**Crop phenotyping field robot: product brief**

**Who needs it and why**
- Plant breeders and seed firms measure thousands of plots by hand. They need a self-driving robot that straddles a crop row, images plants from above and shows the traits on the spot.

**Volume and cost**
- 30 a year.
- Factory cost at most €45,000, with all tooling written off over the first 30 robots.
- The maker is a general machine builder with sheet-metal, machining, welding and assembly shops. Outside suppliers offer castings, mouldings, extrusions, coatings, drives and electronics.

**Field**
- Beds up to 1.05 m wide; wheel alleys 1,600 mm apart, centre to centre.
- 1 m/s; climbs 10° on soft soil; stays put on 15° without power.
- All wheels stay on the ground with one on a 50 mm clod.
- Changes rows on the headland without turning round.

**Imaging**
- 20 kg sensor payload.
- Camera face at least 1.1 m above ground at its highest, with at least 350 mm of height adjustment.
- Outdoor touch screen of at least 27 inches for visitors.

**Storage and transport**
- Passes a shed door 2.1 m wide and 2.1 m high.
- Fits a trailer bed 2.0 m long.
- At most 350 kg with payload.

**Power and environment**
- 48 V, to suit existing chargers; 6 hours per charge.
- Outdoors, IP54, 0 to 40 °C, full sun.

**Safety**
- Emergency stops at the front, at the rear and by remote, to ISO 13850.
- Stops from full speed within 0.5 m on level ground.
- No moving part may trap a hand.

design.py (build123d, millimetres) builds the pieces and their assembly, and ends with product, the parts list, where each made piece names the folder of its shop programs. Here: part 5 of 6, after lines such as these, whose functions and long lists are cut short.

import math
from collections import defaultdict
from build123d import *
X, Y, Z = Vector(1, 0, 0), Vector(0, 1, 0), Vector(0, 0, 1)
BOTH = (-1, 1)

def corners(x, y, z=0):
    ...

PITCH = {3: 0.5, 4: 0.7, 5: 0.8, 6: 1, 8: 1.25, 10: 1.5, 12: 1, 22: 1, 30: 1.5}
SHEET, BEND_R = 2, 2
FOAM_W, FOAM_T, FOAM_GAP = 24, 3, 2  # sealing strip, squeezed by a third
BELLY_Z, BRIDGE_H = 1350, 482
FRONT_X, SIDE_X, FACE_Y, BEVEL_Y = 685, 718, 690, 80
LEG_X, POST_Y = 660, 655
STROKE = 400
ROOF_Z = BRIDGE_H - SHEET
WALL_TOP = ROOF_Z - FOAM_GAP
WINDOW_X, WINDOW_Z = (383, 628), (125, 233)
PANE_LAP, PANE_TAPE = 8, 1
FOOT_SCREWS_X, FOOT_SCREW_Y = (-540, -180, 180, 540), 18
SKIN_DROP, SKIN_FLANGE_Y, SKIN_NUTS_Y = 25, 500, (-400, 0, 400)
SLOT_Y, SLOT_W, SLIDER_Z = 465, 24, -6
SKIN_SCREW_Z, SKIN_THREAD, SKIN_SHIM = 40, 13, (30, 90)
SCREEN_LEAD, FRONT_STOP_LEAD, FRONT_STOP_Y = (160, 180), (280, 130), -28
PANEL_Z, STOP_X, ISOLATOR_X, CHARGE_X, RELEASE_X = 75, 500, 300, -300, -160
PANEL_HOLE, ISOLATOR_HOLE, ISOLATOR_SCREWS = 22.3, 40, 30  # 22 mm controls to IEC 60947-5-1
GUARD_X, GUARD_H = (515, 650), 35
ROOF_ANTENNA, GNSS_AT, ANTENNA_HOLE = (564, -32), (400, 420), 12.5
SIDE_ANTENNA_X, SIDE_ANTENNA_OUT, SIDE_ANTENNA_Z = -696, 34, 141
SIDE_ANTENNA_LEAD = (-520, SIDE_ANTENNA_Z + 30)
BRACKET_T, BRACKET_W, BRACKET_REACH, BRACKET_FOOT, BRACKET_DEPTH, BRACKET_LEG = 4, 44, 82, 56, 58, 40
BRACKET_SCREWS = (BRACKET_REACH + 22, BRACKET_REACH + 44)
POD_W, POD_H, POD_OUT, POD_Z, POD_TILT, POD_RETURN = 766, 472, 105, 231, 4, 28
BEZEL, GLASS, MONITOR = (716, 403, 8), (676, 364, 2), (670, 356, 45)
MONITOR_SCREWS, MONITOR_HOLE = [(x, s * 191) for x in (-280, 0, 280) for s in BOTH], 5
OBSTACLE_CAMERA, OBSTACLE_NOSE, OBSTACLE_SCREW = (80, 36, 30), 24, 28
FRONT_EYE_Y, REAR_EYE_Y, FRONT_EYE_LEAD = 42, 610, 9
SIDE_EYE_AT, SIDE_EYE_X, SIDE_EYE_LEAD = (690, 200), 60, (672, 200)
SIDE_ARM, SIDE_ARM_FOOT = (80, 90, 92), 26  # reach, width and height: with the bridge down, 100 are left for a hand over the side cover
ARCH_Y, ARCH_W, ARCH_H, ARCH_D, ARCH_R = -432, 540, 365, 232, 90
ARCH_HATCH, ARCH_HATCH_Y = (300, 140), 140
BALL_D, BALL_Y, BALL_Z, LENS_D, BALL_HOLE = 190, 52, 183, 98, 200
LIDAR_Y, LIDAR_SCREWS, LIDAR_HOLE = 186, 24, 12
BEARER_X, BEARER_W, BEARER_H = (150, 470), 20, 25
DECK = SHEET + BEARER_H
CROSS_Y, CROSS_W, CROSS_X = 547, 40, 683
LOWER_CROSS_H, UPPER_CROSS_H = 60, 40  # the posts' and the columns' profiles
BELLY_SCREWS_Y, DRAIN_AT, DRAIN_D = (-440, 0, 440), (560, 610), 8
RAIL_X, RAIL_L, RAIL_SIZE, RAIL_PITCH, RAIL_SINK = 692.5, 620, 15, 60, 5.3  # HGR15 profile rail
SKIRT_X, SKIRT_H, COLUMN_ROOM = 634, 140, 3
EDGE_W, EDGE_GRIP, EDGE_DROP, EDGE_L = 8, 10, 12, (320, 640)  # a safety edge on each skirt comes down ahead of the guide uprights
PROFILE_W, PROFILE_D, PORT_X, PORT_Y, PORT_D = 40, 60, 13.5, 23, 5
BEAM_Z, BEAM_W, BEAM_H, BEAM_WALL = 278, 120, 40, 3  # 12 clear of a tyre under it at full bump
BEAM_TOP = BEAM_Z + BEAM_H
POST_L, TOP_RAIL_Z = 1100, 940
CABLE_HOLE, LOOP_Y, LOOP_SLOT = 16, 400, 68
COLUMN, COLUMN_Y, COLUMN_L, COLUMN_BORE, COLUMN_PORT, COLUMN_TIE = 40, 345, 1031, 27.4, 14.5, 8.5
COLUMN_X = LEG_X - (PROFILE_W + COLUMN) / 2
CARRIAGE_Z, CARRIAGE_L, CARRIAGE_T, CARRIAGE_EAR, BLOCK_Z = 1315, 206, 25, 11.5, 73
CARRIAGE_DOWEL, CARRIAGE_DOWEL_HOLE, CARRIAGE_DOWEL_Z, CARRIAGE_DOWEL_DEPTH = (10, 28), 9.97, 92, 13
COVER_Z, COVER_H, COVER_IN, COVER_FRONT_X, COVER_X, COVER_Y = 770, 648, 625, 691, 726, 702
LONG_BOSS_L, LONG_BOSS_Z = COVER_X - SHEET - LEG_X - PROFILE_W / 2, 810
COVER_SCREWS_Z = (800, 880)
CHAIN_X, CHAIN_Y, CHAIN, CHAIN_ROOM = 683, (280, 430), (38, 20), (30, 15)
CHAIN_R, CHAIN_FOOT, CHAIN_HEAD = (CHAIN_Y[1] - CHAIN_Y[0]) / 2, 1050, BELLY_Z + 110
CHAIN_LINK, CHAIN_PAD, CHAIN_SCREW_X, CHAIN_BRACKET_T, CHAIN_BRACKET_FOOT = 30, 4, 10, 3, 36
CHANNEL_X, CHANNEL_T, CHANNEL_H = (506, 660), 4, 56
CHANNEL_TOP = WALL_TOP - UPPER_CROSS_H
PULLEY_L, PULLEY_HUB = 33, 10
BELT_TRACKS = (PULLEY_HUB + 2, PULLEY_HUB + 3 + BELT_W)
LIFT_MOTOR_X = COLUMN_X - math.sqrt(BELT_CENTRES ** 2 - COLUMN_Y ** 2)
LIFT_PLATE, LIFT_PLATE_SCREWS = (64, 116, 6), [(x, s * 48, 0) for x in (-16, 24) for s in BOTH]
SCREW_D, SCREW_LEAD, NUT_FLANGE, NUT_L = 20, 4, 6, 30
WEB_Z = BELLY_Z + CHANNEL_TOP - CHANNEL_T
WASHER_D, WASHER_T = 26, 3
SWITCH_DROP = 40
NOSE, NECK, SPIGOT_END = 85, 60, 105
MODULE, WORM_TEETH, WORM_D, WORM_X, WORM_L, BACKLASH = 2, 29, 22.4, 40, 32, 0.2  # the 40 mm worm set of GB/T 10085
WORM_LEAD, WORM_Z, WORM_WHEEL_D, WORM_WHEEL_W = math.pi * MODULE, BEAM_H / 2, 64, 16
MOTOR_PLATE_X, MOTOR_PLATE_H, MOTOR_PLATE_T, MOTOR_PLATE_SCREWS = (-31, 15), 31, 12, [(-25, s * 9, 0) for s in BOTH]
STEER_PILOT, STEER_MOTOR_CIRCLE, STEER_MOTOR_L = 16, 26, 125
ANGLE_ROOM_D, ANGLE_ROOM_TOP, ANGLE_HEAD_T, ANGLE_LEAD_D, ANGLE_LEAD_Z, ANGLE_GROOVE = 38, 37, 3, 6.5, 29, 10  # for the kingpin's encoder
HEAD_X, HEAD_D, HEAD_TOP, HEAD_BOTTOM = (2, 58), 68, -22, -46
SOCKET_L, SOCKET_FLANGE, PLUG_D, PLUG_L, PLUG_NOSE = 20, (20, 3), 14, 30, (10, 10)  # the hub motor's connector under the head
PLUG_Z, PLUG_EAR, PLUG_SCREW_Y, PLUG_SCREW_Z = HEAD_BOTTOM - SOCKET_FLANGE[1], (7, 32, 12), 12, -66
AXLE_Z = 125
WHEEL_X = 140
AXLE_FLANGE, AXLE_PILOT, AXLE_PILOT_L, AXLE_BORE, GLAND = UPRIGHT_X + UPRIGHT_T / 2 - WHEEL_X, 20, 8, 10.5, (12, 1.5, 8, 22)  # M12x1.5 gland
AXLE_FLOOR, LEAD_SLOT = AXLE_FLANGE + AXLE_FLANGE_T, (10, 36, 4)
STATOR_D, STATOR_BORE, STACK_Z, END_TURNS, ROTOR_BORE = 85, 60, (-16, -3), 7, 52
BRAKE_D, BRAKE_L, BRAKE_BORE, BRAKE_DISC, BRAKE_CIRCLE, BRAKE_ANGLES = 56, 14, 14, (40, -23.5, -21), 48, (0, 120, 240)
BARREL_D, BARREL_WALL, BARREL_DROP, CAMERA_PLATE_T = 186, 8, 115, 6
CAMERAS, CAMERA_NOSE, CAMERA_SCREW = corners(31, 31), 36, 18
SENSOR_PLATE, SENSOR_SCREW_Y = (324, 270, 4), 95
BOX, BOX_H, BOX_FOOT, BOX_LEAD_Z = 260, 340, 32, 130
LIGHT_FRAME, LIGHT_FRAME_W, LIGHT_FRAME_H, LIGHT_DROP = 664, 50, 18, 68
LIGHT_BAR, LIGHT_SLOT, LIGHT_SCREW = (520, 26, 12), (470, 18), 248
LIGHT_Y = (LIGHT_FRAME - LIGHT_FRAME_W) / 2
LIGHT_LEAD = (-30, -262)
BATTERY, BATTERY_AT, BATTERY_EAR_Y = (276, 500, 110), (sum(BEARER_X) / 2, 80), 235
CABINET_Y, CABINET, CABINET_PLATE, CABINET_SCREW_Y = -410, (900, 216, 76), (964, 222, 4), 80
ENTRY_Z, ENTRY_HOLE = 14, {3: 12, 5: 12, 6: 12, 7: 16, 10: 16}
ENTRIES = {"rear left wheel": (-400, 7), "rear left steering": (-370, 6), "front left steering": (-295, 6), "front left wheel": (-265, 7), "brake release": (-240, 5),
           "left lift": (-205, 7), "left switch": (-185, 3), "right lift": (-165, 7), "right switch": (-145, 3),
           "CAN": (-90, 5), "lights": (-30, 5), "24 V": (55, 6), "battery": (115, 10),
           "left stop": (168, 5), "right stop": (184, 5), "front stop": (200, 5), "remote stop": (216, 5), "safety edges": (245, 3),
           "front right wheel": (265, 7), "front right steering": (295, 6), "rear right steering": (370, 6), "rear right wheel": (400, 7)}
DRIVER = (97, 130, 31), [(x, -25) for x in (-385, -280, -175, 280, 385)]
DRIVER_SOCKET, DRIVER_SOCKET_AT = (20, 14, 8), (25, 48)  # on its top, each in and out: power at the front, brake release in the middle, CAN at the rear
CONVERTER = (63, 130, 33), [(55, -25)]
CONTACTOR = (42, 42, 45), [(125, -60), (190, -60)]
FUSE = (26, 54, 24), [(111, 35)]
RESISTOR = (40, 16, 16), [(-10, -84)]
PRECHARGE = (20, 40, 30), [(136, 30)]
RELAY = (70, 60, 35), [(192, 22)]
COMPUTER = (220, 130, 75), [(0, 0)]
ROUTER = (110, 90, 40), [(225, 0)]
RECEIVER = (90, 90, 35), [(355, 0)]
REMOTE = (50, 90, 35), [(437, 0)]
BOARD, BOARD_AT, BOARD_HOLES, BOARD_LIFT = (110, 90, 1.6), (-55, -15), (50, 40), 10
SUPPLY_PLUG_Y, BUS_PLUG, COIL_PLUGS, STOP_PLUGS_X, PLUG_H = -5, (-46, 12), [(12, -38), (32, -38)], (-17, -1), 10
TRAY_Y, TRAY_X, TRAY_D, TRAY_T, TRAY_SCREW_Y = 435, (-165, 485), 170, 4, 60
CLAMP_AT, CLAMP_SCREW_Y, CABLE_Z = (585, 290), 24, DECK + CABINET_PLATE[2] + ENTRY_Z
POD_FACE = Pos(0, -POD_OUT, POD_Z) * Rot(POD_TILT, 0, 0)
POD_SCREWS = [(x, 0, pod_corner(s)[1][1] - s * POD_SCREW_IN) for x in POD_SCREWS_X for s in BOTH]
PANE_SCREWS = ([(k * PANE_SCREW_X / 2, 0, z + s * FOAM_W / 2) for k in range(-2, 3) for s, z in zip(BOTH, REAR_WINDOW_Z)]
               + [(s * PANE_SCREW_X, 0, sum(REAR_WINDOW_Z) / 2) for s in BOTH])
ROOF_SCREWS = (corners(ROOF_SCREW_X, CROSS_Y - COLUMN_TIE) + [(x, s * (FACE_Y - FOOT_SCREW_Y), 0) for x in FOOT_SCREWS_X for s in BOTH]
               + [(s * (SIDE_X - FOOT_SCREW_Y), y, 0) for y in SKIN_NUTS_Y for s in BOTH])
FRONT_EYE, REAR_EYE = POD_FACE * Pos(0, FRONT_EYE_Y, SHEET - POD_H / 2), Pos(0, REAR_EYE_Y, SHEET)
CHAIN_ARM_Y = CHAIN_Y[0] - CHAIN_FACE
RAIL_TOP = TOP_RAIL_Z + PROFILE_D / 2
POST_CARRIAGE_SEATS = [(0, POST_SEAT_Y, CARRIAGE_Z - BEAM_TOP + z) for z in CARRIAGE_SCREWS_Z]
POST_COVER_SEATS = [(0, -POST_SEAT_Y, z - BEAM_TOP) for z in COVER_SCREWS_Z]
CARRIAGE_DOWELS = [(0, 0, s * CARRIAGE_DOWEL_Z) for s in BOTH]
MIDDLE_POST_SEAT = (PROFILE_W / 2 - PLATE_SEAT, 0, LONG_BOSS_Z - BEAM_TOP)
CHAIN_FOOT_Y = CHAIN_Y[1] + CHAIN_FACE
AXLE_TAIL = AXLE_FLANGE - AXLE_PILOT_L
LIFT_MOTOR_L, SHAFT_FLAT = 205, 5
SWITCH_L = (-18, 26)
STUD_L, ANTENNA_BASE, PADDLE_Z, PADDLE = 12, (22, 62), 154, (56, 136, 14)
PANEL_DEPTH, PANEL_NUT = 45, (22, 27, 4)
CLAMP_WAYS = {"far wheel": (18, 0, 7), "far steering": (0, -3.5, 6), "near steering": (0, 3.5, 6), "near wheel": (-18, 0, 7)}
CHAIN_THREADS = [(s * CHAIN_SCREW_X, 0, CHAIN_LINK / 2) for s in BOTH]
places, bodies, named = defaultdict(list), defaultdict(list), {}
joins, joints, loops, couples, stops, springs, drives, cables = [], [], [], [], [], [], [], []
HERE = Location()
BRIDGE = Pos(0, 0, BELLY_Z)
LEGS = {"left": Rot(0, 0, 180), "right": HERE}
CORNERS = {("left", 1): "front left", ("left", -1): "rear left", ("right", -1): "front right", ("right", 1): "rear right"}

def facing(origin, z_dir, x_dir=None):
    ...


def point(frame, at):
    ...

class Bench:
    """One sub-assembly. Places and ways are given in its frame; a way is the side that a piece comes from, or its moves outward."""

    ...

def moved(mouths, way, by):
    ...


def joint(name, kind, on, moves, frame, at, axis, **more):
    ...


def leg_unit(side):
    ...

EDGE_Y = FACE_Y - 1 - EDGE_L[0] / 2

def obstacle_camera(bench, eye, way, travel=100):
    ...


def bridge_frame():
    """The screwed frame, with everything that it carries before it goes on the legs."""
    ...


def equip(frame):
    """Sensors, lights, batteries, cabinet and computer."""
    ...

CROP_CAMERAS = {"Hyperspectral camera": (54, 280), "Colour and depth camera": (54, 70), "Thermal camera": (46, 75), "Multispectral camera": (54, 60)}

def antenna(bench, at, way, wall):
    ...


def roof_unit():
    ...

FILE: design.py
def hood_unit():
    """Four walls, welded and ground at their corners, then coated as one."""
    hood = Bench("hood", BRIDGE, "bridge")

    def wall(name, piece, at, way, *nuts, slots=()):
        bench = Bench(name, BRIDGE * at, "bridge")
        sheet = bench.put(piece)
        for y in slots:
            bench.put("Slot backing", Pos(-SHEET, y, 0), -X, 40, join=[(sheet, "weld")])
        for mouths, side in nuts:
            bench.each("Clinch nut", mouths, side, 20, join=[(sheet, "press")])
        hood.take(bench, way, 50)
        return sheet

    flanges = [([(x, FOOT_SCREW_Y, z) for x in FOOT_SCREWS_X], side) for z, side in ((2 * SHEET, Z), (WALL_TOP - SHEET, -Z))]
    front = wall("front wall", "Front fascia", Pos(0, -FACE_Y, 0), None, *flanges)
    skin_nuts = [(-FOOT_SCREW_Y, y, WALL_TOP - SHEET) for y in SKIN_NUTS_Y]
    skins = [wall(f"{side} wall", "Side skin", turn * Pos(SIDE_X, 0, 0), Y, (skin_nuts, -Z), slots=(-SLOT_Y, SLOT_Y)) for side, turn in LEGS.items()]
    rear_nuts = [(-SIDE_ANTENNA_X - x, SHEET, SIDE_ANTENNA_Z) for x in BRACKET_SCREWS] + moved(PANE_SCREWS, Y, SHEET)
    rear = wall("rear wall", "Rear fascia", Pos(0, FACE_Y, 0) * Rot(0, 0, 180), Y, *flanges, (rear_nuts, Y))
    joins.extend([fascia, skin, "weld"] for fascia in (front, rear) for skin in skins)
    for s in BOTH:
        at = Pos(s * sum(WINDOW_X) / 2, SHEET + PANE_TAPE - FACE_Y, 0)
        tape = hood.put("Pane tape", at, Y, 40, join=[(front, "glue")])
        hood.put("Front pane", at, Y, 40, join=[(tape, "glue")])
    hood.put("Pod grommet", facing((SCREEN_LEAD[0], -FACE_Y, SCREEN_LEAD[1]), Y, X), -Y, 20)
    hood.put("Sealing grommet 5", facing((FRONT_STOP_LEAD[0], -FACE_Y, FRONT_STOP_LEAD[1]), Y), -Y, 20)
    hood.put("Sealing grommet 3", facing((SIDE_ANTENNA_LEAD[0], FACE_Y - SHEET, SIDE_ANTENNA_LEAD[1]), Y), Y, 20)
    window = Bench("rear window", BRIDGE * Pos(0, FACE_Y + FOAM_GAP, 0), "bridge")
    pane = window.put("Rear pane")
    window.put("Pane gasket", HERE, -Y, 20, join=[(pane, "glue")])
    hood.take(window, Y, 20)
    hood.each("Button screw M5x12", moved(PANE_SCREWS, Y, FACE_Y + FOAM_GAP + SHEET), Y, 30)

    pod = Bench("screen pod", BRIDGE * Pos(0, -FACE_Y, 0), "bridge")
    tray, inward = pod.put("Screen pod"), Plane(POD_FACE).y_dir
    for s, row in zip(BOTH, (POD_SCREWS[::2], POD_SCREWS[1::2])):
        pod.each("Clinch nut", moved(row, -Y, SHEET), -Y, 10, join=[(tray, "press")], then=[Z * -s * 50, Y * 60])
    pod.each("Emergency stop button", [(POD_W / 2, FRONT_STOP_Y, PANEL_Z)], X, 70)
    pod.each("Panel nut", [(POD_W / 2 - SHEET, FRONT_STOP_Y, PANEL_Z)], -X, 60)
    obstacle_camera(pod, FRONT_EYE, [Plane(POD_FACE).z_dir * 60, Y * 120])
    pod.step([pod.copy("Monitor", POD_FACE), pod.copy("Touch glass", POD_FACE * Pos(0, 1 - BEZEL[2], 0))], -inward, 70)
    pod.each("Button screw M4x8", [(POD_FACE * Pos(x, SHEET, z)).position for x, z in MONITOR_SCREWS], inward, 140)
    hood.take(pod, -Y, 30)
    hood.each("Button screw M5x12", moved(POD_SCREWS, Y, SHEET - FACE_Y), Y, 40)

    hood.put("Antenna bracket", Pos(SIDE_ANTENNA_X, FACE_Y, SIDE_ANTENNA_Z), Y, 20)
    hood.each("Button screw M5x12", [(SIDE_ANTENNA_X + x, FACE_Y + BRACKET_T, SIDE_ANTENNA_Z) for x in BRACKET_SCREWS], Y, 70)
    antenna(hood, facing((SIDE_ANTENNA_X, FACE_Y + SIDE_ANTENNA_OUT, SIDE_ANTENNA_Z), -X, Z), -X, BRACKET_T)
    hood.each("Emergency stop button", [(s * STOP_X, FACE_Y, PANEL_Z) for s in BOTH], Y, 70)
    hood.each("Charge socket", [(CHARGE_X, FACE_Y, PANEL_Z)], Y, 70)
    hood.each("Brake release socket", [(RELEASE_X, FACE_Y, PANEL_Z)], Y, 70)
    hood.each("Panel nut", [(x, FACE_Y - SHEET, PANEL_Z) for x in (-STOP_X, STOP_X, CHARGE_X, RELEASE_X)], -Y, 60)
    hood.put("Battery isolator", facing((ISOLATOR_X, FACE_Y - SHEET, PANEL_Z), Y, X), [Y * -80, Z * -200])
    hood.each("Button screw M5x12", [(ISOLATOR_X + s * ISOLATOR_SCREWS, FACE_Y, PANEL_Z) for s in BOTH], Y, 70)
    return hood


def lift_drive(robot, side):
    """Ties the bridge to one leg, and belts the motor to both screws."""
    leg, motor, lift = f"{side} leg", f"{side} lift motor", f"{side} lift"
    robot.frame = LEGS[side]
    # Both lifts always run in step and share the load; as the joints form a tree, the right leg hangs on the bridge
    on, moves, up = (leg, "bridge", Z) if side == "left" else ("bridge", leg, -Z)
    joint(lift, "slide", on, moves, robot.frame, (RAIL_X, 0, CARRIAGE_Z), up, range=[-STROKE, 0])
    joint(motor, "hinge", "bridge", motor, robot.frame, (LIFT_MOTOR_X, 0, WEB_Z), Z)
    drives.append({"joint": lift, "by": named[motor], "rated": 1500, "peak": 3000, "speed": 10, "brake": True})

    shafts = {motor: (LIFT_MOTOR_X, 0), **{f"{CORNERS[side, end]} lift screw": (COLUMN_X, end * COLUMN_Y) for end in BOTH}}
    belts = Bench(f"{side} belts", robot.frame, "bridge")
    pulleys = dict(zip(shafts, belts.step([belts.copy("Pulley", Pos(*at, WEB_Z), body) for body, at in shafts.items()])))
    for end, track in zip(BOTH, BELT_TRACKS):
        screw = f"{CORNERS[side, end]} lift screw"
        post = Pos(LEG_X, end * (POST_Y - PROFILE_D / 2), CARRIAGE_Z) * Rot(90 + 90 * end, 0, 0)
        robot.put("Carriage shim", post, Z, 220, leg)
        dowels = [(post * Pos(x, CARRIAGE_DOWEL_DEPTH, z)).position for x, _, z in CARRIAGE_DOWELS]
        robot.each("Carriage dowel", dowels, Y * end, 140, leg, join=[(named[side, end, "carriage"], "press")])
        robot.each("Cap screw M6x25", [(LEG_X, end * (POST_Y - y), BEAM_TOP + z) for _, y, z in POST_CARRIAGE_SEATS], Y * end, 140, leg)
        # The belts are endless: they are looped over the loose pulleys, which then go on their shafts with the motor slid back
        belt = belts.put("Timing belt", facing((LIFT_MOTOR_X, 0, WEB_Z + track), Z, (COLUMN_X - LIFT_MOTOR_X, end * COLUMN_Y, 0)), in_place="wound")
        joint(screw, "hinge", "bridge", screw, robot.frame, (COLUMN_X, end * COLUMN_Y, WEB_Z), Z)
        couples.append({"follows": screw, "drive": lift, "ratio": 360 / SCREW_LEAD, "between": named[screw], "unit": True})
        couples.append({"follows": motor, "drive": screw, "between": [pulleys[motor], pulleys[screw]], "belt": belt})
    robot.take(belts, Z, 60)
    for body, at in shafts.items():
        robot.put("End washer", Pos(*at, WEB_Z + PULLEY_L), Z, 30, body)
        robot.each("Button screw M5x12", [(*at, WEB_Z + PULLEY_L + WASHER_T)], Z, 30, body)
    ends = {"bridge": Pos(CHAIN_X, CHAIN_ARM_Y, CHAIN_HEAD), leg: Pos(CHAIN_X, CHAIN_FOOT_Y, CHAIN_FOOT) * Rot(0, 0, 180)}
    robot.step([robot.copy("Energy chain end", at, body) for body, at in ends.items()], X, 80)
    for s, (body, at) in zip(BOTH, ends.items()):
        robot.each("Button screw M4x8", [(at * Pos(x, -CHAIN_BRACKET_T, z)).position for x, _, z in CHAIN_THREADS], Y * s, 30, body)
    stops.extend({"joint": lift, "at": at, "between": [named[screw][1], named[screw, part]]} for at, part in ((-STROKE, "buffer"), (0, "washer")))


def side_cover(robot, side):
    leg = f"{side} leg"
    robot.frame = LEGS[side]
    skin = [(SIDE_X, s * CROSS_Y, BELLY_Z + SKIN_SCREW_Z) for s in BOTH]
    robot.step([robot.copy("Skin shim", Pos(at)) for at in moved(skin, -X, SHEET)], -Z, 220)
    robot.each("Button screw M5x16", skin, X, 150)
    cover = Bench(f"{side} side cover", LEGS[side], leg)
    sheet = cover.put("Side cover", Pos(COVER_X, 0, COVER_Z))
    welded = [(sheet, "weld")]
    for end in BOTH:
        cover.each("Weld boss", [(LEG_X, end * (COVER_Y - SHEET), z) for z in COVER_SCREWS_Z], Y * -end, 30, join=welded)
    cover.each("Long weld boss", [(COVER_X - SHEET, 0, LONG_BOSS_Z)], -X, 110, join=welded)
    spots = [(COVER_X - SHEET, s * SLOT_Y, BELLY_Z + SLIDER_Z) for s in BOTH]
    for at, boss in zip(spots, cover.each("Weld pin", spots, -X, 110, join=welded)):
        cover.each("Cover slider", [at], -X, 110, join=[(boss, "press")])
    robot.take(cover, X, 400)
    for end in BOTH:
        robot.each("Button screw M6x20", [(LEG_X, end * (POST_Y - y), BEAM_TOP + z) for _, y, z in POST_COVER_SEATS], Y * -end, 90, leg)
    robot.each("Button screw M6x20", moved([MIDDLE_POST_SEAT], Vector(LEG_X, 0, BEAM_TOP), 1), -X, 200, leg, then=[Y * 900])


def whole_robot():
    robot = Bench("robot", HERE, "bridge")
    robot.take(leg_unit("left"))
    robot.take(leg_unit("right"), X, 300)
    frame = bridge_frame()
    equip(frame)
    robot.take(frame, Z, 650)
    for side in LEGS:
        lift_drive(robot, side)
    robot.frame = BRIDGE
    robot.take(hood_unit(), Z, 550)
    robot.each("Button screw M5x12", [(x, s * (FACE_Y - FOOT_SCREW_Y), 0) for x in FOOT_SCREWS_X for s in BOTH], -Z, 30)
    for side in LEGS:
        side_cover(robot, side)
    robot.frame = BRIDGE
    robot.take(roof_unit(), Z, 60)
    robot.each("Button screw M5x12", moved(ROOF_SCREWS, Z, BRIDGE_H), Z, 30)
    return robot.steps


# ======================================================================== cables
# 48 V rail: two 42 Ah packs in parallel, each with its own BMS and fuse -> isolator -> 40 A main fuse, by two-core 6 mm2 thin-wall cable rated 105 C.
#   The charge socket feeds the packs through their BMS by a 7 mm cable, 15 A.
# Switched 48 V: main fuse -> two contactors in series -> five two-axis drivers; 6.5 A when surveying at 0.5 m/s, 35 A with all drives at their
#   rating, and twice that for seconds. The first contactor closes first, and charges the drivers through the precharge relay and its 10 ohm resistor,
#   which lie in series across the second: 4.8 A at first, and 45.8 V with the drivers idling at 10 W, so the second closes on 2.2 V.
#   Each 6 mm power link in the cabinet is a pair of 6 mm2 single cores, drawn as one
#   Four drivers each run one corner. The 7 mm wheel cable has nine cores: three phases of 1.5 mm2 (12 A peak), two for the brake, four for the
#   encoder, which also commutates. It ends in a socket under the head, so a wheel module comes off by four screws. Its other end is drawn up bare
#   through kingpin and post, led into the top rail at the through hole, and gets its contacts in the cabinet.
#   The 6 mm cable serves the steering motor (5 A peak), its encoder and the kingpin's, by a sealed plug on the motor's back.
#   The fifth driver runs both lift motors (8 A peak each) with their brakes and encoders by the 7 mm cables, and reads both home switches.
#   Each brake has its own 24 V output on its driver. The release socket's pair is looped through the release inputs of all four corner drivers,
#   so 24 V and 1 A there lift the four wheel brakes of a dead robot; the lift brakes stay on.
# 24 V rail: main fuse -> converter, 15 A -> controller board (2.5 A), safety relay and computer. The computer feeds and reads the screen, the four
#   crop cameras, the ball camera, all four obstacle cameras, the lidar, the router and the RTK receiver (8.2 A in all). The rail takes 267 W from the packs.
#   The front and rear obstacle cameras see the row and both wheel tracks 1.1 m ahead and behind with the bridge down, 1.6 m with it up; the robot stops in 0.4 m.
#   The side ones see the ground to 2 m beside the wheels with the bridge down; their leads part by plugs under the roof.
# Stop circuit: three buttons and the remote stop each reach the safety relay by two monitored channels, and the six safety edges by one loop that
#   ends in 8.2 kilohm. Each of its two outputs feeds one contactor's coil by its own track on the board, and the second also the precharge relay's,
#   so either cuts all drives and the brakes fall in. It resets only if the mirror contacts of all three are shut.
# Controller board: it switches the coils and the light bars (1.7 A), reads both outputs, and joins the computer and the drivers on one CAN bus. Nothing has a fan.
# Each cable ends in a keyed plug or a ring lug, and is tied to the frame; only the wheels' plugs are drawn, and no ties

CABLE_BEND = 3.5
LANES, LANE_Z, OVER_TUBE, UNDER_ROOF = (-268, -256, -244, -232), CABLE_Z + 18, DECK + LOWER_CROSS_H + 10, WALL_TOP - 30
CHAIN_WAYS = (-10.5, -3.3, 3.3, 10.5)
DRIVER_FACE, RELAY_FACE = (CABINET_Y + spots[0][1] + size[1] / 2 for size, spots in (DRIVER, RELAY))
BOARD_EDGE = CABINET_Y + BOARD_AT[1] + BOARD[1] / 2 - 1


def cable(d, *runs, finish="black rubber"):
    """Each run is a body, a frame, and corners in that frame. A corner is bent at 3.5 d, or at the radius that follows it."""
    route = [(body, Vector(point(frame, at[:3])), at[3] if len(at) > 3 else CABLE_BEND * d) for body, frame, *spots in runs for at in spots]
    ways = [(b[1] - a[1]).normalized() for a, b in zip(route, route[1:])]
    through = [(*route[0][:2], ways[0])]
    for (body, at, radius), before, after in zip(route[1:], ways, [*ways[1:], ways[-1]]):
        back = radius * math.tan(math.radians(before.get_angle(after)) / 2)
        for spot, way in ((at - before * back, before), (at + after * back, after)):
            if (spot - through[-1][1]).length > 0.5:
                through.append((body, spot, way))
    cables.append({"d": d, "finish": finish, "through": [[body, [round(v, 2) for v in at], [round(v, 4) for v in way]] for body, at, way in through]})


def in_bay(d, *spots):
    cable(d, ("bridge", BRIDGE, *spots))


def entry(name, lane, z=CABLE_Z, end=DRIVER_FACE):
    """From a lane across the bay, through its grommet into the cabinet."""
    x = ENTRIES[name][0]
    return [(x, lane, z), *([(x, LANES[0] - 12, CABLE_Z)] if z != CABLE_Z else []), (x, end, CABLE_Z)]


def corner_cables(side, end):
    """Up the leg, through the energy chain and into the cabinet; the far corner is the one further from the chain."""
    corner, leg, turn = CORNERS[side, end], f"{side} leg", LEGS[side]
    frame, middle = turn * Pos(LEG_X, end * POST_Y, 0), turn * Pos(LEG_X, 0, 0)

    def onward(kind, x):
        way = f"{'far' if end < 0 else 'near'} {kind}"
        y, z, _ = CLAMP_WAYS[way]
        level, k = BELLY_Z + CABLE_Z + z, list(CLAMP_WAYS).index(way)
        name, lane, track = f"{corner} {kind}", LANES[k if side == "left" else 3 - k], CHAIN_X - LEG_X + CHAIN_WAYS[k]
        bay = ([(-548, -CLAMP_AT[1] - y, CABLE_Z + z), (-480, lane, CABLE_Z)] if side == "left" else
               [(509 + 12 * k, CLAMP_AT[1] + y, CABLE_Z + z), (509 + 12 * k, lane, CABLE_Z)])
        loop = [(track, strand, CHAIN_HEAD + CHAIN_LINK + CHAIN_R, CHAIN_R) for strand in CHAIN_Y[::-1]]
        return ((leg, middle, (x, LOOP_Y - y, TOP_RAIL_Z + (2 if kind == "wheel" else -6)), (x, LOOP_Y - y, RAIL_TOP + 18),
                 (track, CHAIN_Y[1], CHAIN_FOOT - 16), (track, CHAIN_Y[1], CHAIN_FOOT + CHAIN_LINK)),
                ("bridge", middle, *loop, (track, CHAIN_Y[0], CHAIN_HEAD - 9), (track, CLAMP_AT[1] + y, level)), ("bridge", BRIDGE, *bay, *entry(name, lane)))

    gland = WHEEL_X + AXLE_TAIL - GLAND[3]
    cable(7, (f"{corner} upright", frame, (gland, 0, AXLE_Z)), (f"{corner} head", frame, (27, 0, AXLE_Z + 3), (0, 0, AXLE_Z + 35), (0, 0, BEAM_Z + PLUG_Z - PLUG_L)))
    cable(7, (f"{corner} head", frame, (0, 0, BEAM_Z + HEAD_BOTTOM + SOCKET_L)), (leg, frame, (0, 0, TOP_RAIL_Z + 2)), *onward("wheel", 0))
    x, motor_end = -3.5 * end, SPIGOT_END + MOTOR_PLATE_T + STEER_MOTOR_L
    cable(6, (leg, middle, (-end * WORM_X, end * (POST_Y - motor_end), BEAM_Z + WORM_Z), (-end * WORM_X, end * 300, BEAM_Z + WORM_Z), (x, end * 100, BEAM_Z + 14),
              (x, -1.5, BEAM_Z + 14), (x, -1.5, TOP_RAIL_Z - 6)), *onward("steering", x))
    ceiling = ANGLE_ROOM_TOP - ANGLE_HEAD_T / 2
    cable(2.5, (leg, named[corner, "housing"], (0, ANGLE_ROOM_D / 2, ceiling), (0, 25, ceiling), (0, 35, ANGLE_LEAD_Z), (0, motor_end - 40, ANGLE_LEAD_Z),
                (0, motor_end - 10, WORM_Z), (WORM_X - 15, motor_end - 10, WORM_Z)))
    under, winding = AXLE_FLOOR - LEAD_SLOT[2] / 2, -LEAD_SLOT[1] - 1
    for d, x, leads in (*((2, x, [(x, 0, under), (x, winding, under), (x, winding, STACK_Z[0] - END_TURNS)]) for x in (-3.6, -1.4, 0.8)),
                        (2, 3.4, [(3.4, 0, AXLE_FLOOR - 1), (3.4, -BRAKE_CIRCLE / 2, AXLE_FLOOR - 1)])):
        cable(d, (f"{corner} upright", named[corner, "hub"], (x, 0, AXLE_TAIL + GLAND[2] - 3), *leads))
    cable(2, (f"{corner} upright", named[corner, "hub"], (0, 3, AXLE_TAIL + GLAND[2] - 3), (0, 3, AXLE_FLOOR)))


def chain_bands(side):
    band, bend = (CHAIN[0] - CHAIN_ROOM[0]) / 2, CHAIN_HEAD + CHAIN_LINK
    for x in (CHAIN_X + s * (CHAIN[0] - band) / 2 for s in BOTH):
        cable(band, (f"{side} leg", LEGS[side], (x, CHAIN_Y[1], CHAIN_FOOT + CHAIN_LINK)),
              ("bridge", LEGS[side], *[(x, y, bend + CHAIN_R, CHAIN_R) for y in CHAIN_Y[::-1]], (x, CHAIN_Y[0], bend)), finish="black plastic")

def power_cables():
    pack, panel_back = BATTERY_AT[1] + BATTERY[1] / 2, FACE_Y - SHEET - PANEL_DEPTH
    isolator, under = ISOLATOR_X - ISOLATOR_SCREWS - 8, SHEET + BEARER_H / 2
    in_bay(10, (BATTERY_AT[0], pack, OVER_TUBE), (BATTERY_AT[0], panel_back, OVER_TUBE))
    in_bay(10, (-240, pack, OVER_TUBE), (-240, panel_back + 22, OVER_TUBE), (isolator, panel_back + 22, OVER_TUBE))
    in_bay(7, (CHARGE_X, panel_back + SHEET, PANEL_Z), (CHARGE_X, 625, PANEL_Z), (CHARGE_X, 575, OVER_TUBE), (CHARGE_X, pack, OVER_TUBE))
    x = ENTRIES["battery"][0]
    in_bay(10, (isolator, 655, 55), (215, 655, 55), (x, 655, under), *entry("battery", -170, under, CABINET_Y + FUSE[1][0][1] + FUSE[0][1] / 2))
    for side, s, lane in (("left", -1, -180), ("right", 1, -190)):
        x, switch_y, switch_z = s * LIFT_MOTOR_X, -s * COLUMN_Y, CHANNEL_TOP - SWITCH_DROP
        in_bay(7, (x, 0, WEB_Z - BELLY_Z - LIFT_PLATE[2] - LIFT_MOTOR_L), (x, 0, LANE_Z), (x, lane - 30, LANE_Z), *entry(f"{side} lift", lane - 30, LANE_Z))
        in_bay(3, (s * (CHANNEL_X[1] + SWITCH_L[1]), switch_y, switch_z), (s * 700, switch_y, switch_z), (s * 700, switch_y, LANE_Z), (s * 700, lane - 12, LANE_Z),
               *entry(f"{side} switch", lane - 12, LANE_Z))
        in_bay(5, (s * STOP_X, panel_back + SHEET, PANEL_Z), (s * STOP_X, 625, PANEL_Z), (s * STOP_X, 575, OVER_TUBE), (s * STOP_X, 0, OVER_TUBE), (s * STOP_X, lane, LANE_Z + 12),
               *entry(f"{side} stop", lane, LANE_Z + 12, RELAY_FACE))
    (x, z), y, turn = FRONT_STOP_LEAD, FRONT_STOP_Y - FACE_Y, ENTRIES["front stop"][0]
    in_bay(5, (POD_W / 2 - PANEL_DEPTH, y, PANEL_Z), (x, y, PANEL_Z), (x, y, z), (x, -205, z), (turn, -205, z), *entry("front stop", -205, LANE_Z + 12, RELAY_FACE))
    x, y, z = REMOTE[1][0][0], TRAY_Y - REMOTE[0][1] / 2, CABLE_Z + 6
    in_bay(5, (x, y, z), (x, y - 30, z), (STOP_X - 15, y - 30, z), (STOP_X - 15, -180, z), *entry("remote stop", -180, z, RELAY_FACE))
    in_bay(5, (RELEASE_X, panel_back + SHEET, PANEL_Z), (RELEASE_X, 625, PANEL_Z), (RELEASE_X, 575, OVER_TUBE), (RELEASE_X, -198, OVER_TUBE), *entry("brake release", -198, OVER_TUBE))

    x, y = LIGHT_LEAD
    bar = SHEET + LIGHT_BAR[2] - LIGHT_DROP
    in_bay(5, (x, BOARD_EDGE, CABLE_Z), (x, y, CABLE_Z), (x, y, -24), (x, -LIGHT_Y, -24), (x, -LIGHT_Y, bar))
    for angle in (0, 90, 180):
        cable(4, ("bridge", BRIDGE * Rot(0, 0, angle) * Pos(0, 0, bar - LIGHT_BAR[2] / 2), (LIGHT_BAR[0] / 2, -LIGHT_Y, 0), (LIGHT_Y, -LIGHT_Y, 0), (LIGHT_Y, -LIGHT_BAR[0] / 2, 0)))


def edge_cables():
    """One loop through all six safety edges: up behind a skirt, over the belly and round each column."""
    x, low, high, round_column = SKIRT_X + 2, EDGE_GRIP - SKIRT_H, SHEET + 5, COLUMN_X - COLUMN / 2 - COLUMN_ROOM - 1
    near, far, end = EDGE_L[1] / 2 - 5, EDGE_Y - EDGE_L[0] / 2 + 5, FACE_Y - 50
    for sx, sy, _ in corners(1, 1):
        in_bay(3, *[(sx * a, sy * b, z) for a, b, z in ((x, near, low), (x, near, high), (round_column, near, high), (round_column, far, high), (x, far, high), (x, far, low))])
    in_bay(3, (x, end, low), (x, end, high), (-x, end, high), (-x, end, low))
    aisle, lane, inlet, terminal = DRAIN_AT[0] - 20, -185, ENTRIES["safety edges"][0], RELAY[1][0][0] + RELAY[0][0] / 2 - 4
    in_bay(3, (x, -end, low), (x, -end, high), (aisle, -end, high), (aisle, lane, high), (aisle, lane, CABLE_Z - 12), (inlet, lane, CABLE_Z - 12),
           (inlet, LANES[0] - 8, CABLE_Z - 12), (inlet, LANES[0] - 24, CABLE_Z), (inlet, RELAY_FACE + 30, CABLE_Z), (terminal, RELAY_FACE + 12, CABLE_Z), (terminal, RELAY_FACE, CABLE_Z))


def cabinet_cables():
    frame, z = BRIDGE * Pos(0, CABINET_Y, DECK + CABINET_PLATE[2]), ENTRY_Z

    def link(d, *spots):
        cable(d, ("bridge", frame, *spots))

    def face(unit, k, axis, s):
        return unit[1][k][axis] + s * unit[0][axis] / 2

    def bow(d, start, end, height):
        link(d, start, (*start[:2], height), (*end[:2], height), end)

    def top(unit, k, x, y):
        return unit[1][k][0] + x, unit[1][k][1] + y, unit[0][2]

    def socket(k, side, row):
        x, y, height = top(DRIVER, k, side * DRIVER_SOCKET_AT[0], row * DRIVER_SOCKET_AT[1])
        return x, y, height + DRIVER_SOCKET[2]

    y = CONTACTOR[1][0][1]
    on_board = lambda at, height: (BOARD_AT[0] + at[0], BOARD_AT[1] + at[1], height)
    plug = BOARD_LIFT + BOARD[2] + PLUG_H
    link(10, (118, face(FUSE, 0, 1, -1), z), (118, face(CONTACTOR, 0, 1, 1), z))
    link(10, (face(CONTACTOR, 0, 0, 1), y, z), (face(CONTACTOR, 1, 0, -1), y, z))
    bow(6, top(FUSE, 0, 0, -20), top(CONVERTER, 0, 12, 40), 56)
    bow(4, top(PRECHARGE, 0, 4, -15), top(CONTACTOR, 1, -14, 0), 64)
    bow(4, top(PRECHARGE, 0, -4, -15), top(RESISTOR, 0, 12, 0), 73)
    bow(3, top(PRECHARGE, 0, 0, 16), top(RELAY, 0, -27, 24), 48)
    link(5, (face(CONVERTER, 0, 0, -1), BOARD_AT[1] + SUPPLY_PLUG_Y, z), on_board((BOARD[0] / 2 - 1, SUPPLY_PLUG_Y), z))
    bow(3, top(CONVERTER, 0, 15, 58), top(RELAY, 0, -27, 11), 48)
    for k, (at, height) in enumerate(zip(COIL_PLUGS[::-1], (57, 62))):
        bow(3, on_board(at, plug), top(CONTACTOR, k, 0, 12), height)
        bow(3, top(CONTACTOR, k, 12, 16), top(RELAY, 0, 30 * k - 20, -20), 57)
        (x, y, height), to, aisle = top(RELAY, 0, 10 * k - 15, 22), on_board((STOP_PLUGS_X[1 - k], BOARD[1] / 2 - 1), z), 72 + 8 * k
        link(3, (x, y, height), (x, y, 50), (x, aisle, 50), (to[0], aisle, 50), (to[0], aisle, z), to)
    for k, side in ((2, 1), (3, -1)):
        bow(6, top(CONTACTOR, 1, -12 * side, -13), socket(k, side, -1), 67)
    bow(4, on_board(BUS_PLUG, plug), socket(2, 1, 1), 55)
    bow(4, socket(0, -1, 1), socket(3, -1, 1), 69)
    for k in (0, 1, 3):
        for d, row, height in ((6, -1, 62), (4, 1, 55)):
            bow(d, socket(k, 1, row), socket(k + 1, -1, row), height)
    for k, to, height in ((0, 1, 55), (1, 3, 69), (3, 4, 55)):
        bow(3, socket(k, 1, 0), socket(to, -1, 0), height)


def signal_cables():
    tray = DECK + TRAY_T
    front, top, beside = TRAY_Y - COMPUTER[0][1] / 2, tray + COMPUTER[0][2], BEARER_X[0] + 1
    for name, s, end in (("CAN", -1, BOARD_EDGE), ("24 V", 1, DRIVER_FACE)):
        x, d = ENTRIES[name]
        in_bay(d, (x, end, CABLE_Z), (x, LANES[0], CABLE_Z), (s * beside, -170, CABLE_Z + 6), (s * beside, 200, CABLE_Z + 6), (s * 70, 300, CABLE_Z + 6), (s * 70, front, CABLE_Z + 6))
    x, z = SCREEN_LEAD
    back = MONITOR[2] - FACE_Y - POD_OUT + (POD_Z - z) * math.tan(math.radians(POD_TILT))
    to_pod = [(90, front, 90), (90, 300, 90), (beside, 200, 90), (beside, -100, 90), (x, -240, z)]
    in_bay(8, *to_pod, (x, back, z))
    side, y, low = (Pos(0, -FACE_Y, 0) * FRONT_EYE * Pos(OBSTACLE_CAMERA[0] / 2, 6, OBSTACLE_CAMERA[2] / 2)).position
    in_bay(5, *[(a, b, c - FRONT_EYE_LEAD) for a, b, c in (*to_pod, (x, -FACE_Y - 24, z))], (x, y, low), (side, y, low))
    in_bay(5, (0, REAR_EYE_Y, SHEET + OBSTACLE_CAMERA[2]), (0, REAR_EYE_Y, OVER_TUBE), (0, TRAY_Y + COMPUTER[0][1] / 2, OVER_TUBE))
    for (x, y, _), (_, height), rise in zip(CAMERAS, CROP_CAMERAS.values(), (5, -5, 5, -5)):
        lane, z, camera_top = math.copysign(6, x), DECK + SENSOR_PLATE[2] + BOX_LEAD_Z + rise, CAMERA_PLATE_T - BARREL_DROP + height
        start = [(lane, y + 27, z)] if camera_top > z else [(x, y, camera_top), (x, y, 80), (lane, 70, z)]
        in_bay(4, *start, (lane, 180, z), (lane, 300, 90 + rise), (lane, front, 90 + rise))
    hatch, ball_z, lidar_y = ARCH_Y + ARCH_HATCH_Y, BRIDGE_H + BALL_Z, ARCH_Y + LIDAR_Y
    for x, start in ((-5, [(0, lidar_y + 26, ball_z - 50), (0, lidar_y + 26, ball_z - 90)]),
                     (5, [(0, lidar_y, BRIDGE_H + ARCH_H), (0, lidar_y, ball_z + 137), (90, lidar_y, ball_z + 57), (90, lidar_y, ball_z - 73)])):
        in_bay(5, *start, (x, hatch, BRIDGE_H + 40), (x, hatch, UNDER_ROOF), (90 + x, front + 20, UNDER_ROOF), (90 + x, front + 20, top))
    (x, y), over, low = SIDE_EYE_LEAD, BRIDGE_H + SIDE_ARM[2] + OBSTACLE_CAMERA[2] / 2, DECK + BATTERY[2] + 13
    back = SIDE_EYE_AT[0] + SIDE_EYE_X - OBSTACLE_CAMERA[1] / 2
    for s, bends in ((1, [(60, y)]), (-1, [(-200, -y), (-200, front + 20)])):  # down outside the lift channel, then over the batteries
        in_bay(5, (s * back, s * y, over), (s * x, s * y, over), (s * x, s * y, low), *[(*at, low) for at in bends], (s * 60, front + 20, low), (s * 60, front + 20, top))
    stud, (x, y) = BRIDGE_H - STUD_L, GNSS_AT
    receiver, router = tray + RECEIVER[0][2], tray + ROUTER[0][2]
    in_bay(4, (x, y, stud), (x, y, stud - 50), (x - 15, y, stud - 200), (x - 15, y, receiver))
    in_bay(4, (-x, y, stud), (-x, y, UNDER_ROOF), (330, y, UNDER_ROOF), (330, y, receiver))
    x, y = ROOF_ANTENNA
    under_guard = (CHANNEL_TOP + ROOF_Z - GUARD_H) / 2
    in_bay(3, (x - 6, y, stud + 2), (GUARD_X[0] + 14, y, stud + 2), (GUARD_X[0] + 14, y, under_guard), (270, y, under_guard), (270, TRAY_Y + 15, under_guard), (270, TRAY_Y + 15, router))
    x, y, z = SIDE_ANTENNA_X + STUD_L, FACE_Y + SIDE_ANTENNA_OUT, SIDE_ANTENNA_Z
    inlet, high = SIDE_ANTENNA_LEAD
    in_bay(3, (x, y, z), (x + 34, y, z), (x + 34, y - 19, high), (inlet, y - 19, high), (inlet, 620, high), (200, 620, high), (200, TRAY_Y + 15, high), (200, TRAY_Y + 15, router))
    for one, other in ((COMPUTER, ROUTER), (ROUTER, RECEIVER)):
        (a, a_front), (b, b_front) = ((spots[0][0] + s * (size[0] / 2 - 12), TRAY_Y - size[1] / 2) for (size, spots), s in ((one, 1), (other, -1)))
        in_bay(5, *[(x, y, tray + 20) for x, y in ((a, a_front), (a, front - 20), (b, front - 20), (b, b_front))])


def harness():
    for side, end in CORNERS:
        corner_cables(side, end)
    for side in LEGS:
        chain_bands(side)
    power_cables()
    edge_cables()
    cabinet_cables()
    signal_cables()
    return cables


# ======================================================================== the product

YEARLY = 30
WHITE, PALE, DARK, BLACK = "#ecece6 paint", "#dcdad0 paint", "#6b6c6e paint", "black paint"
SHEET_ALLOY, PROFILE_ALLOY, BAR_ALLOY, STRONG_ALLOY = "aluminium 5052-H32", "aluminium 6063-T6", "aluminium 6061-T6", "aluminium 7075-T6"
MADE = [
    (SHEET_ALLOY, WHITE, "Front fascia, Rear fascia, Side skin, Slot backing, Roof, Belt guard, Screen pod, Arch front, Arch band, Arch backing, Arch rear, Arch floor, "
                         "Recess liner, Recess back, Antenna bracket, Side camera bracket, Belly, Lift channel, Bay cheek, Side cover"),
    (SHEET_ALLOY, BLACK, "Imaging box half, Imaging box lid, Sensor plate, Camera plate"),
    (SHEET_ALLOY, DARK, "Light frame, Light hanger, Cabinet lid"),
    (SHEET_ALLOY, "aluminium", "Cabinet plate, Cabinet wall, Cabinet entry wall, Computer tray, Chain arm, Chain foot, Carriage shim, Spigot shim"),
    (PROFILE_ALLOY, WHITE, "Roof rib, Beam, Lower cross tube, Upper cross tube"),
    (PROFILE_ALLOY, PALE, "Corner post, Middle post, Top rail"),
    (PROFILE_ALLOY, DARK, "Lift column"),
    (PROFILE_ALLOY, "aluminium", "Bearer"),
    (BAR_ALLOY, WHITE, "Guide upright, Mirrored guide upright, Steering housing, Steering head, Hanger plate, Mirrored hanger plate"),
    (BAR_ALLOY, BLACK, "Sensor barrel"),
    (BAR_ALLOY, "aluminium", "Bearing cup, Carriage plate, Lift motor plate, Motor plate, Clamp ring, Pivot lug, Upright, Motor shield, Axle spacer, Hub cover, Rim, Rim flange"),
    (STRONG_ALLOY, "aluminium", "Wishbone"),
    ("alloy steel 42CrMo4", "zinc steel", "Kingpin, Stub axle"),
    ("case-hardening steel 16MnCr5", "steel", "Worm"),
    ("stainless steel 304", "stainless steel", "End washer, Rotor shaft, Worm retainer"),
    ("acetal (POM)", "black plastic", "Cover slider"),
    ("PC", "clear", "Rear pane"),
    ("FR4", "green plastic", "Controller board"),
    ("PC", "clear", "Front pane"),
    (BAR_ALLOY, PALE, "End block"),
    (SHEET_ALLOY, "aluminium", "Skin shim"),
]


def threads(d, mouths, way, depth, male=False, pitch=None):
    return [{"male": male, "d": d, "pitch": pitch or PITCH[d], "from": list(Vector(at)), "to": list(Vector(at) + way * depth)} for at in mouths]


def bought(name, material, finish, grams=None, threads=()):
    return {"bought": name, "material": material, "finish": finish, **({"grams": grams} if grams else {}), **({"threads": threads} if threads else {})}
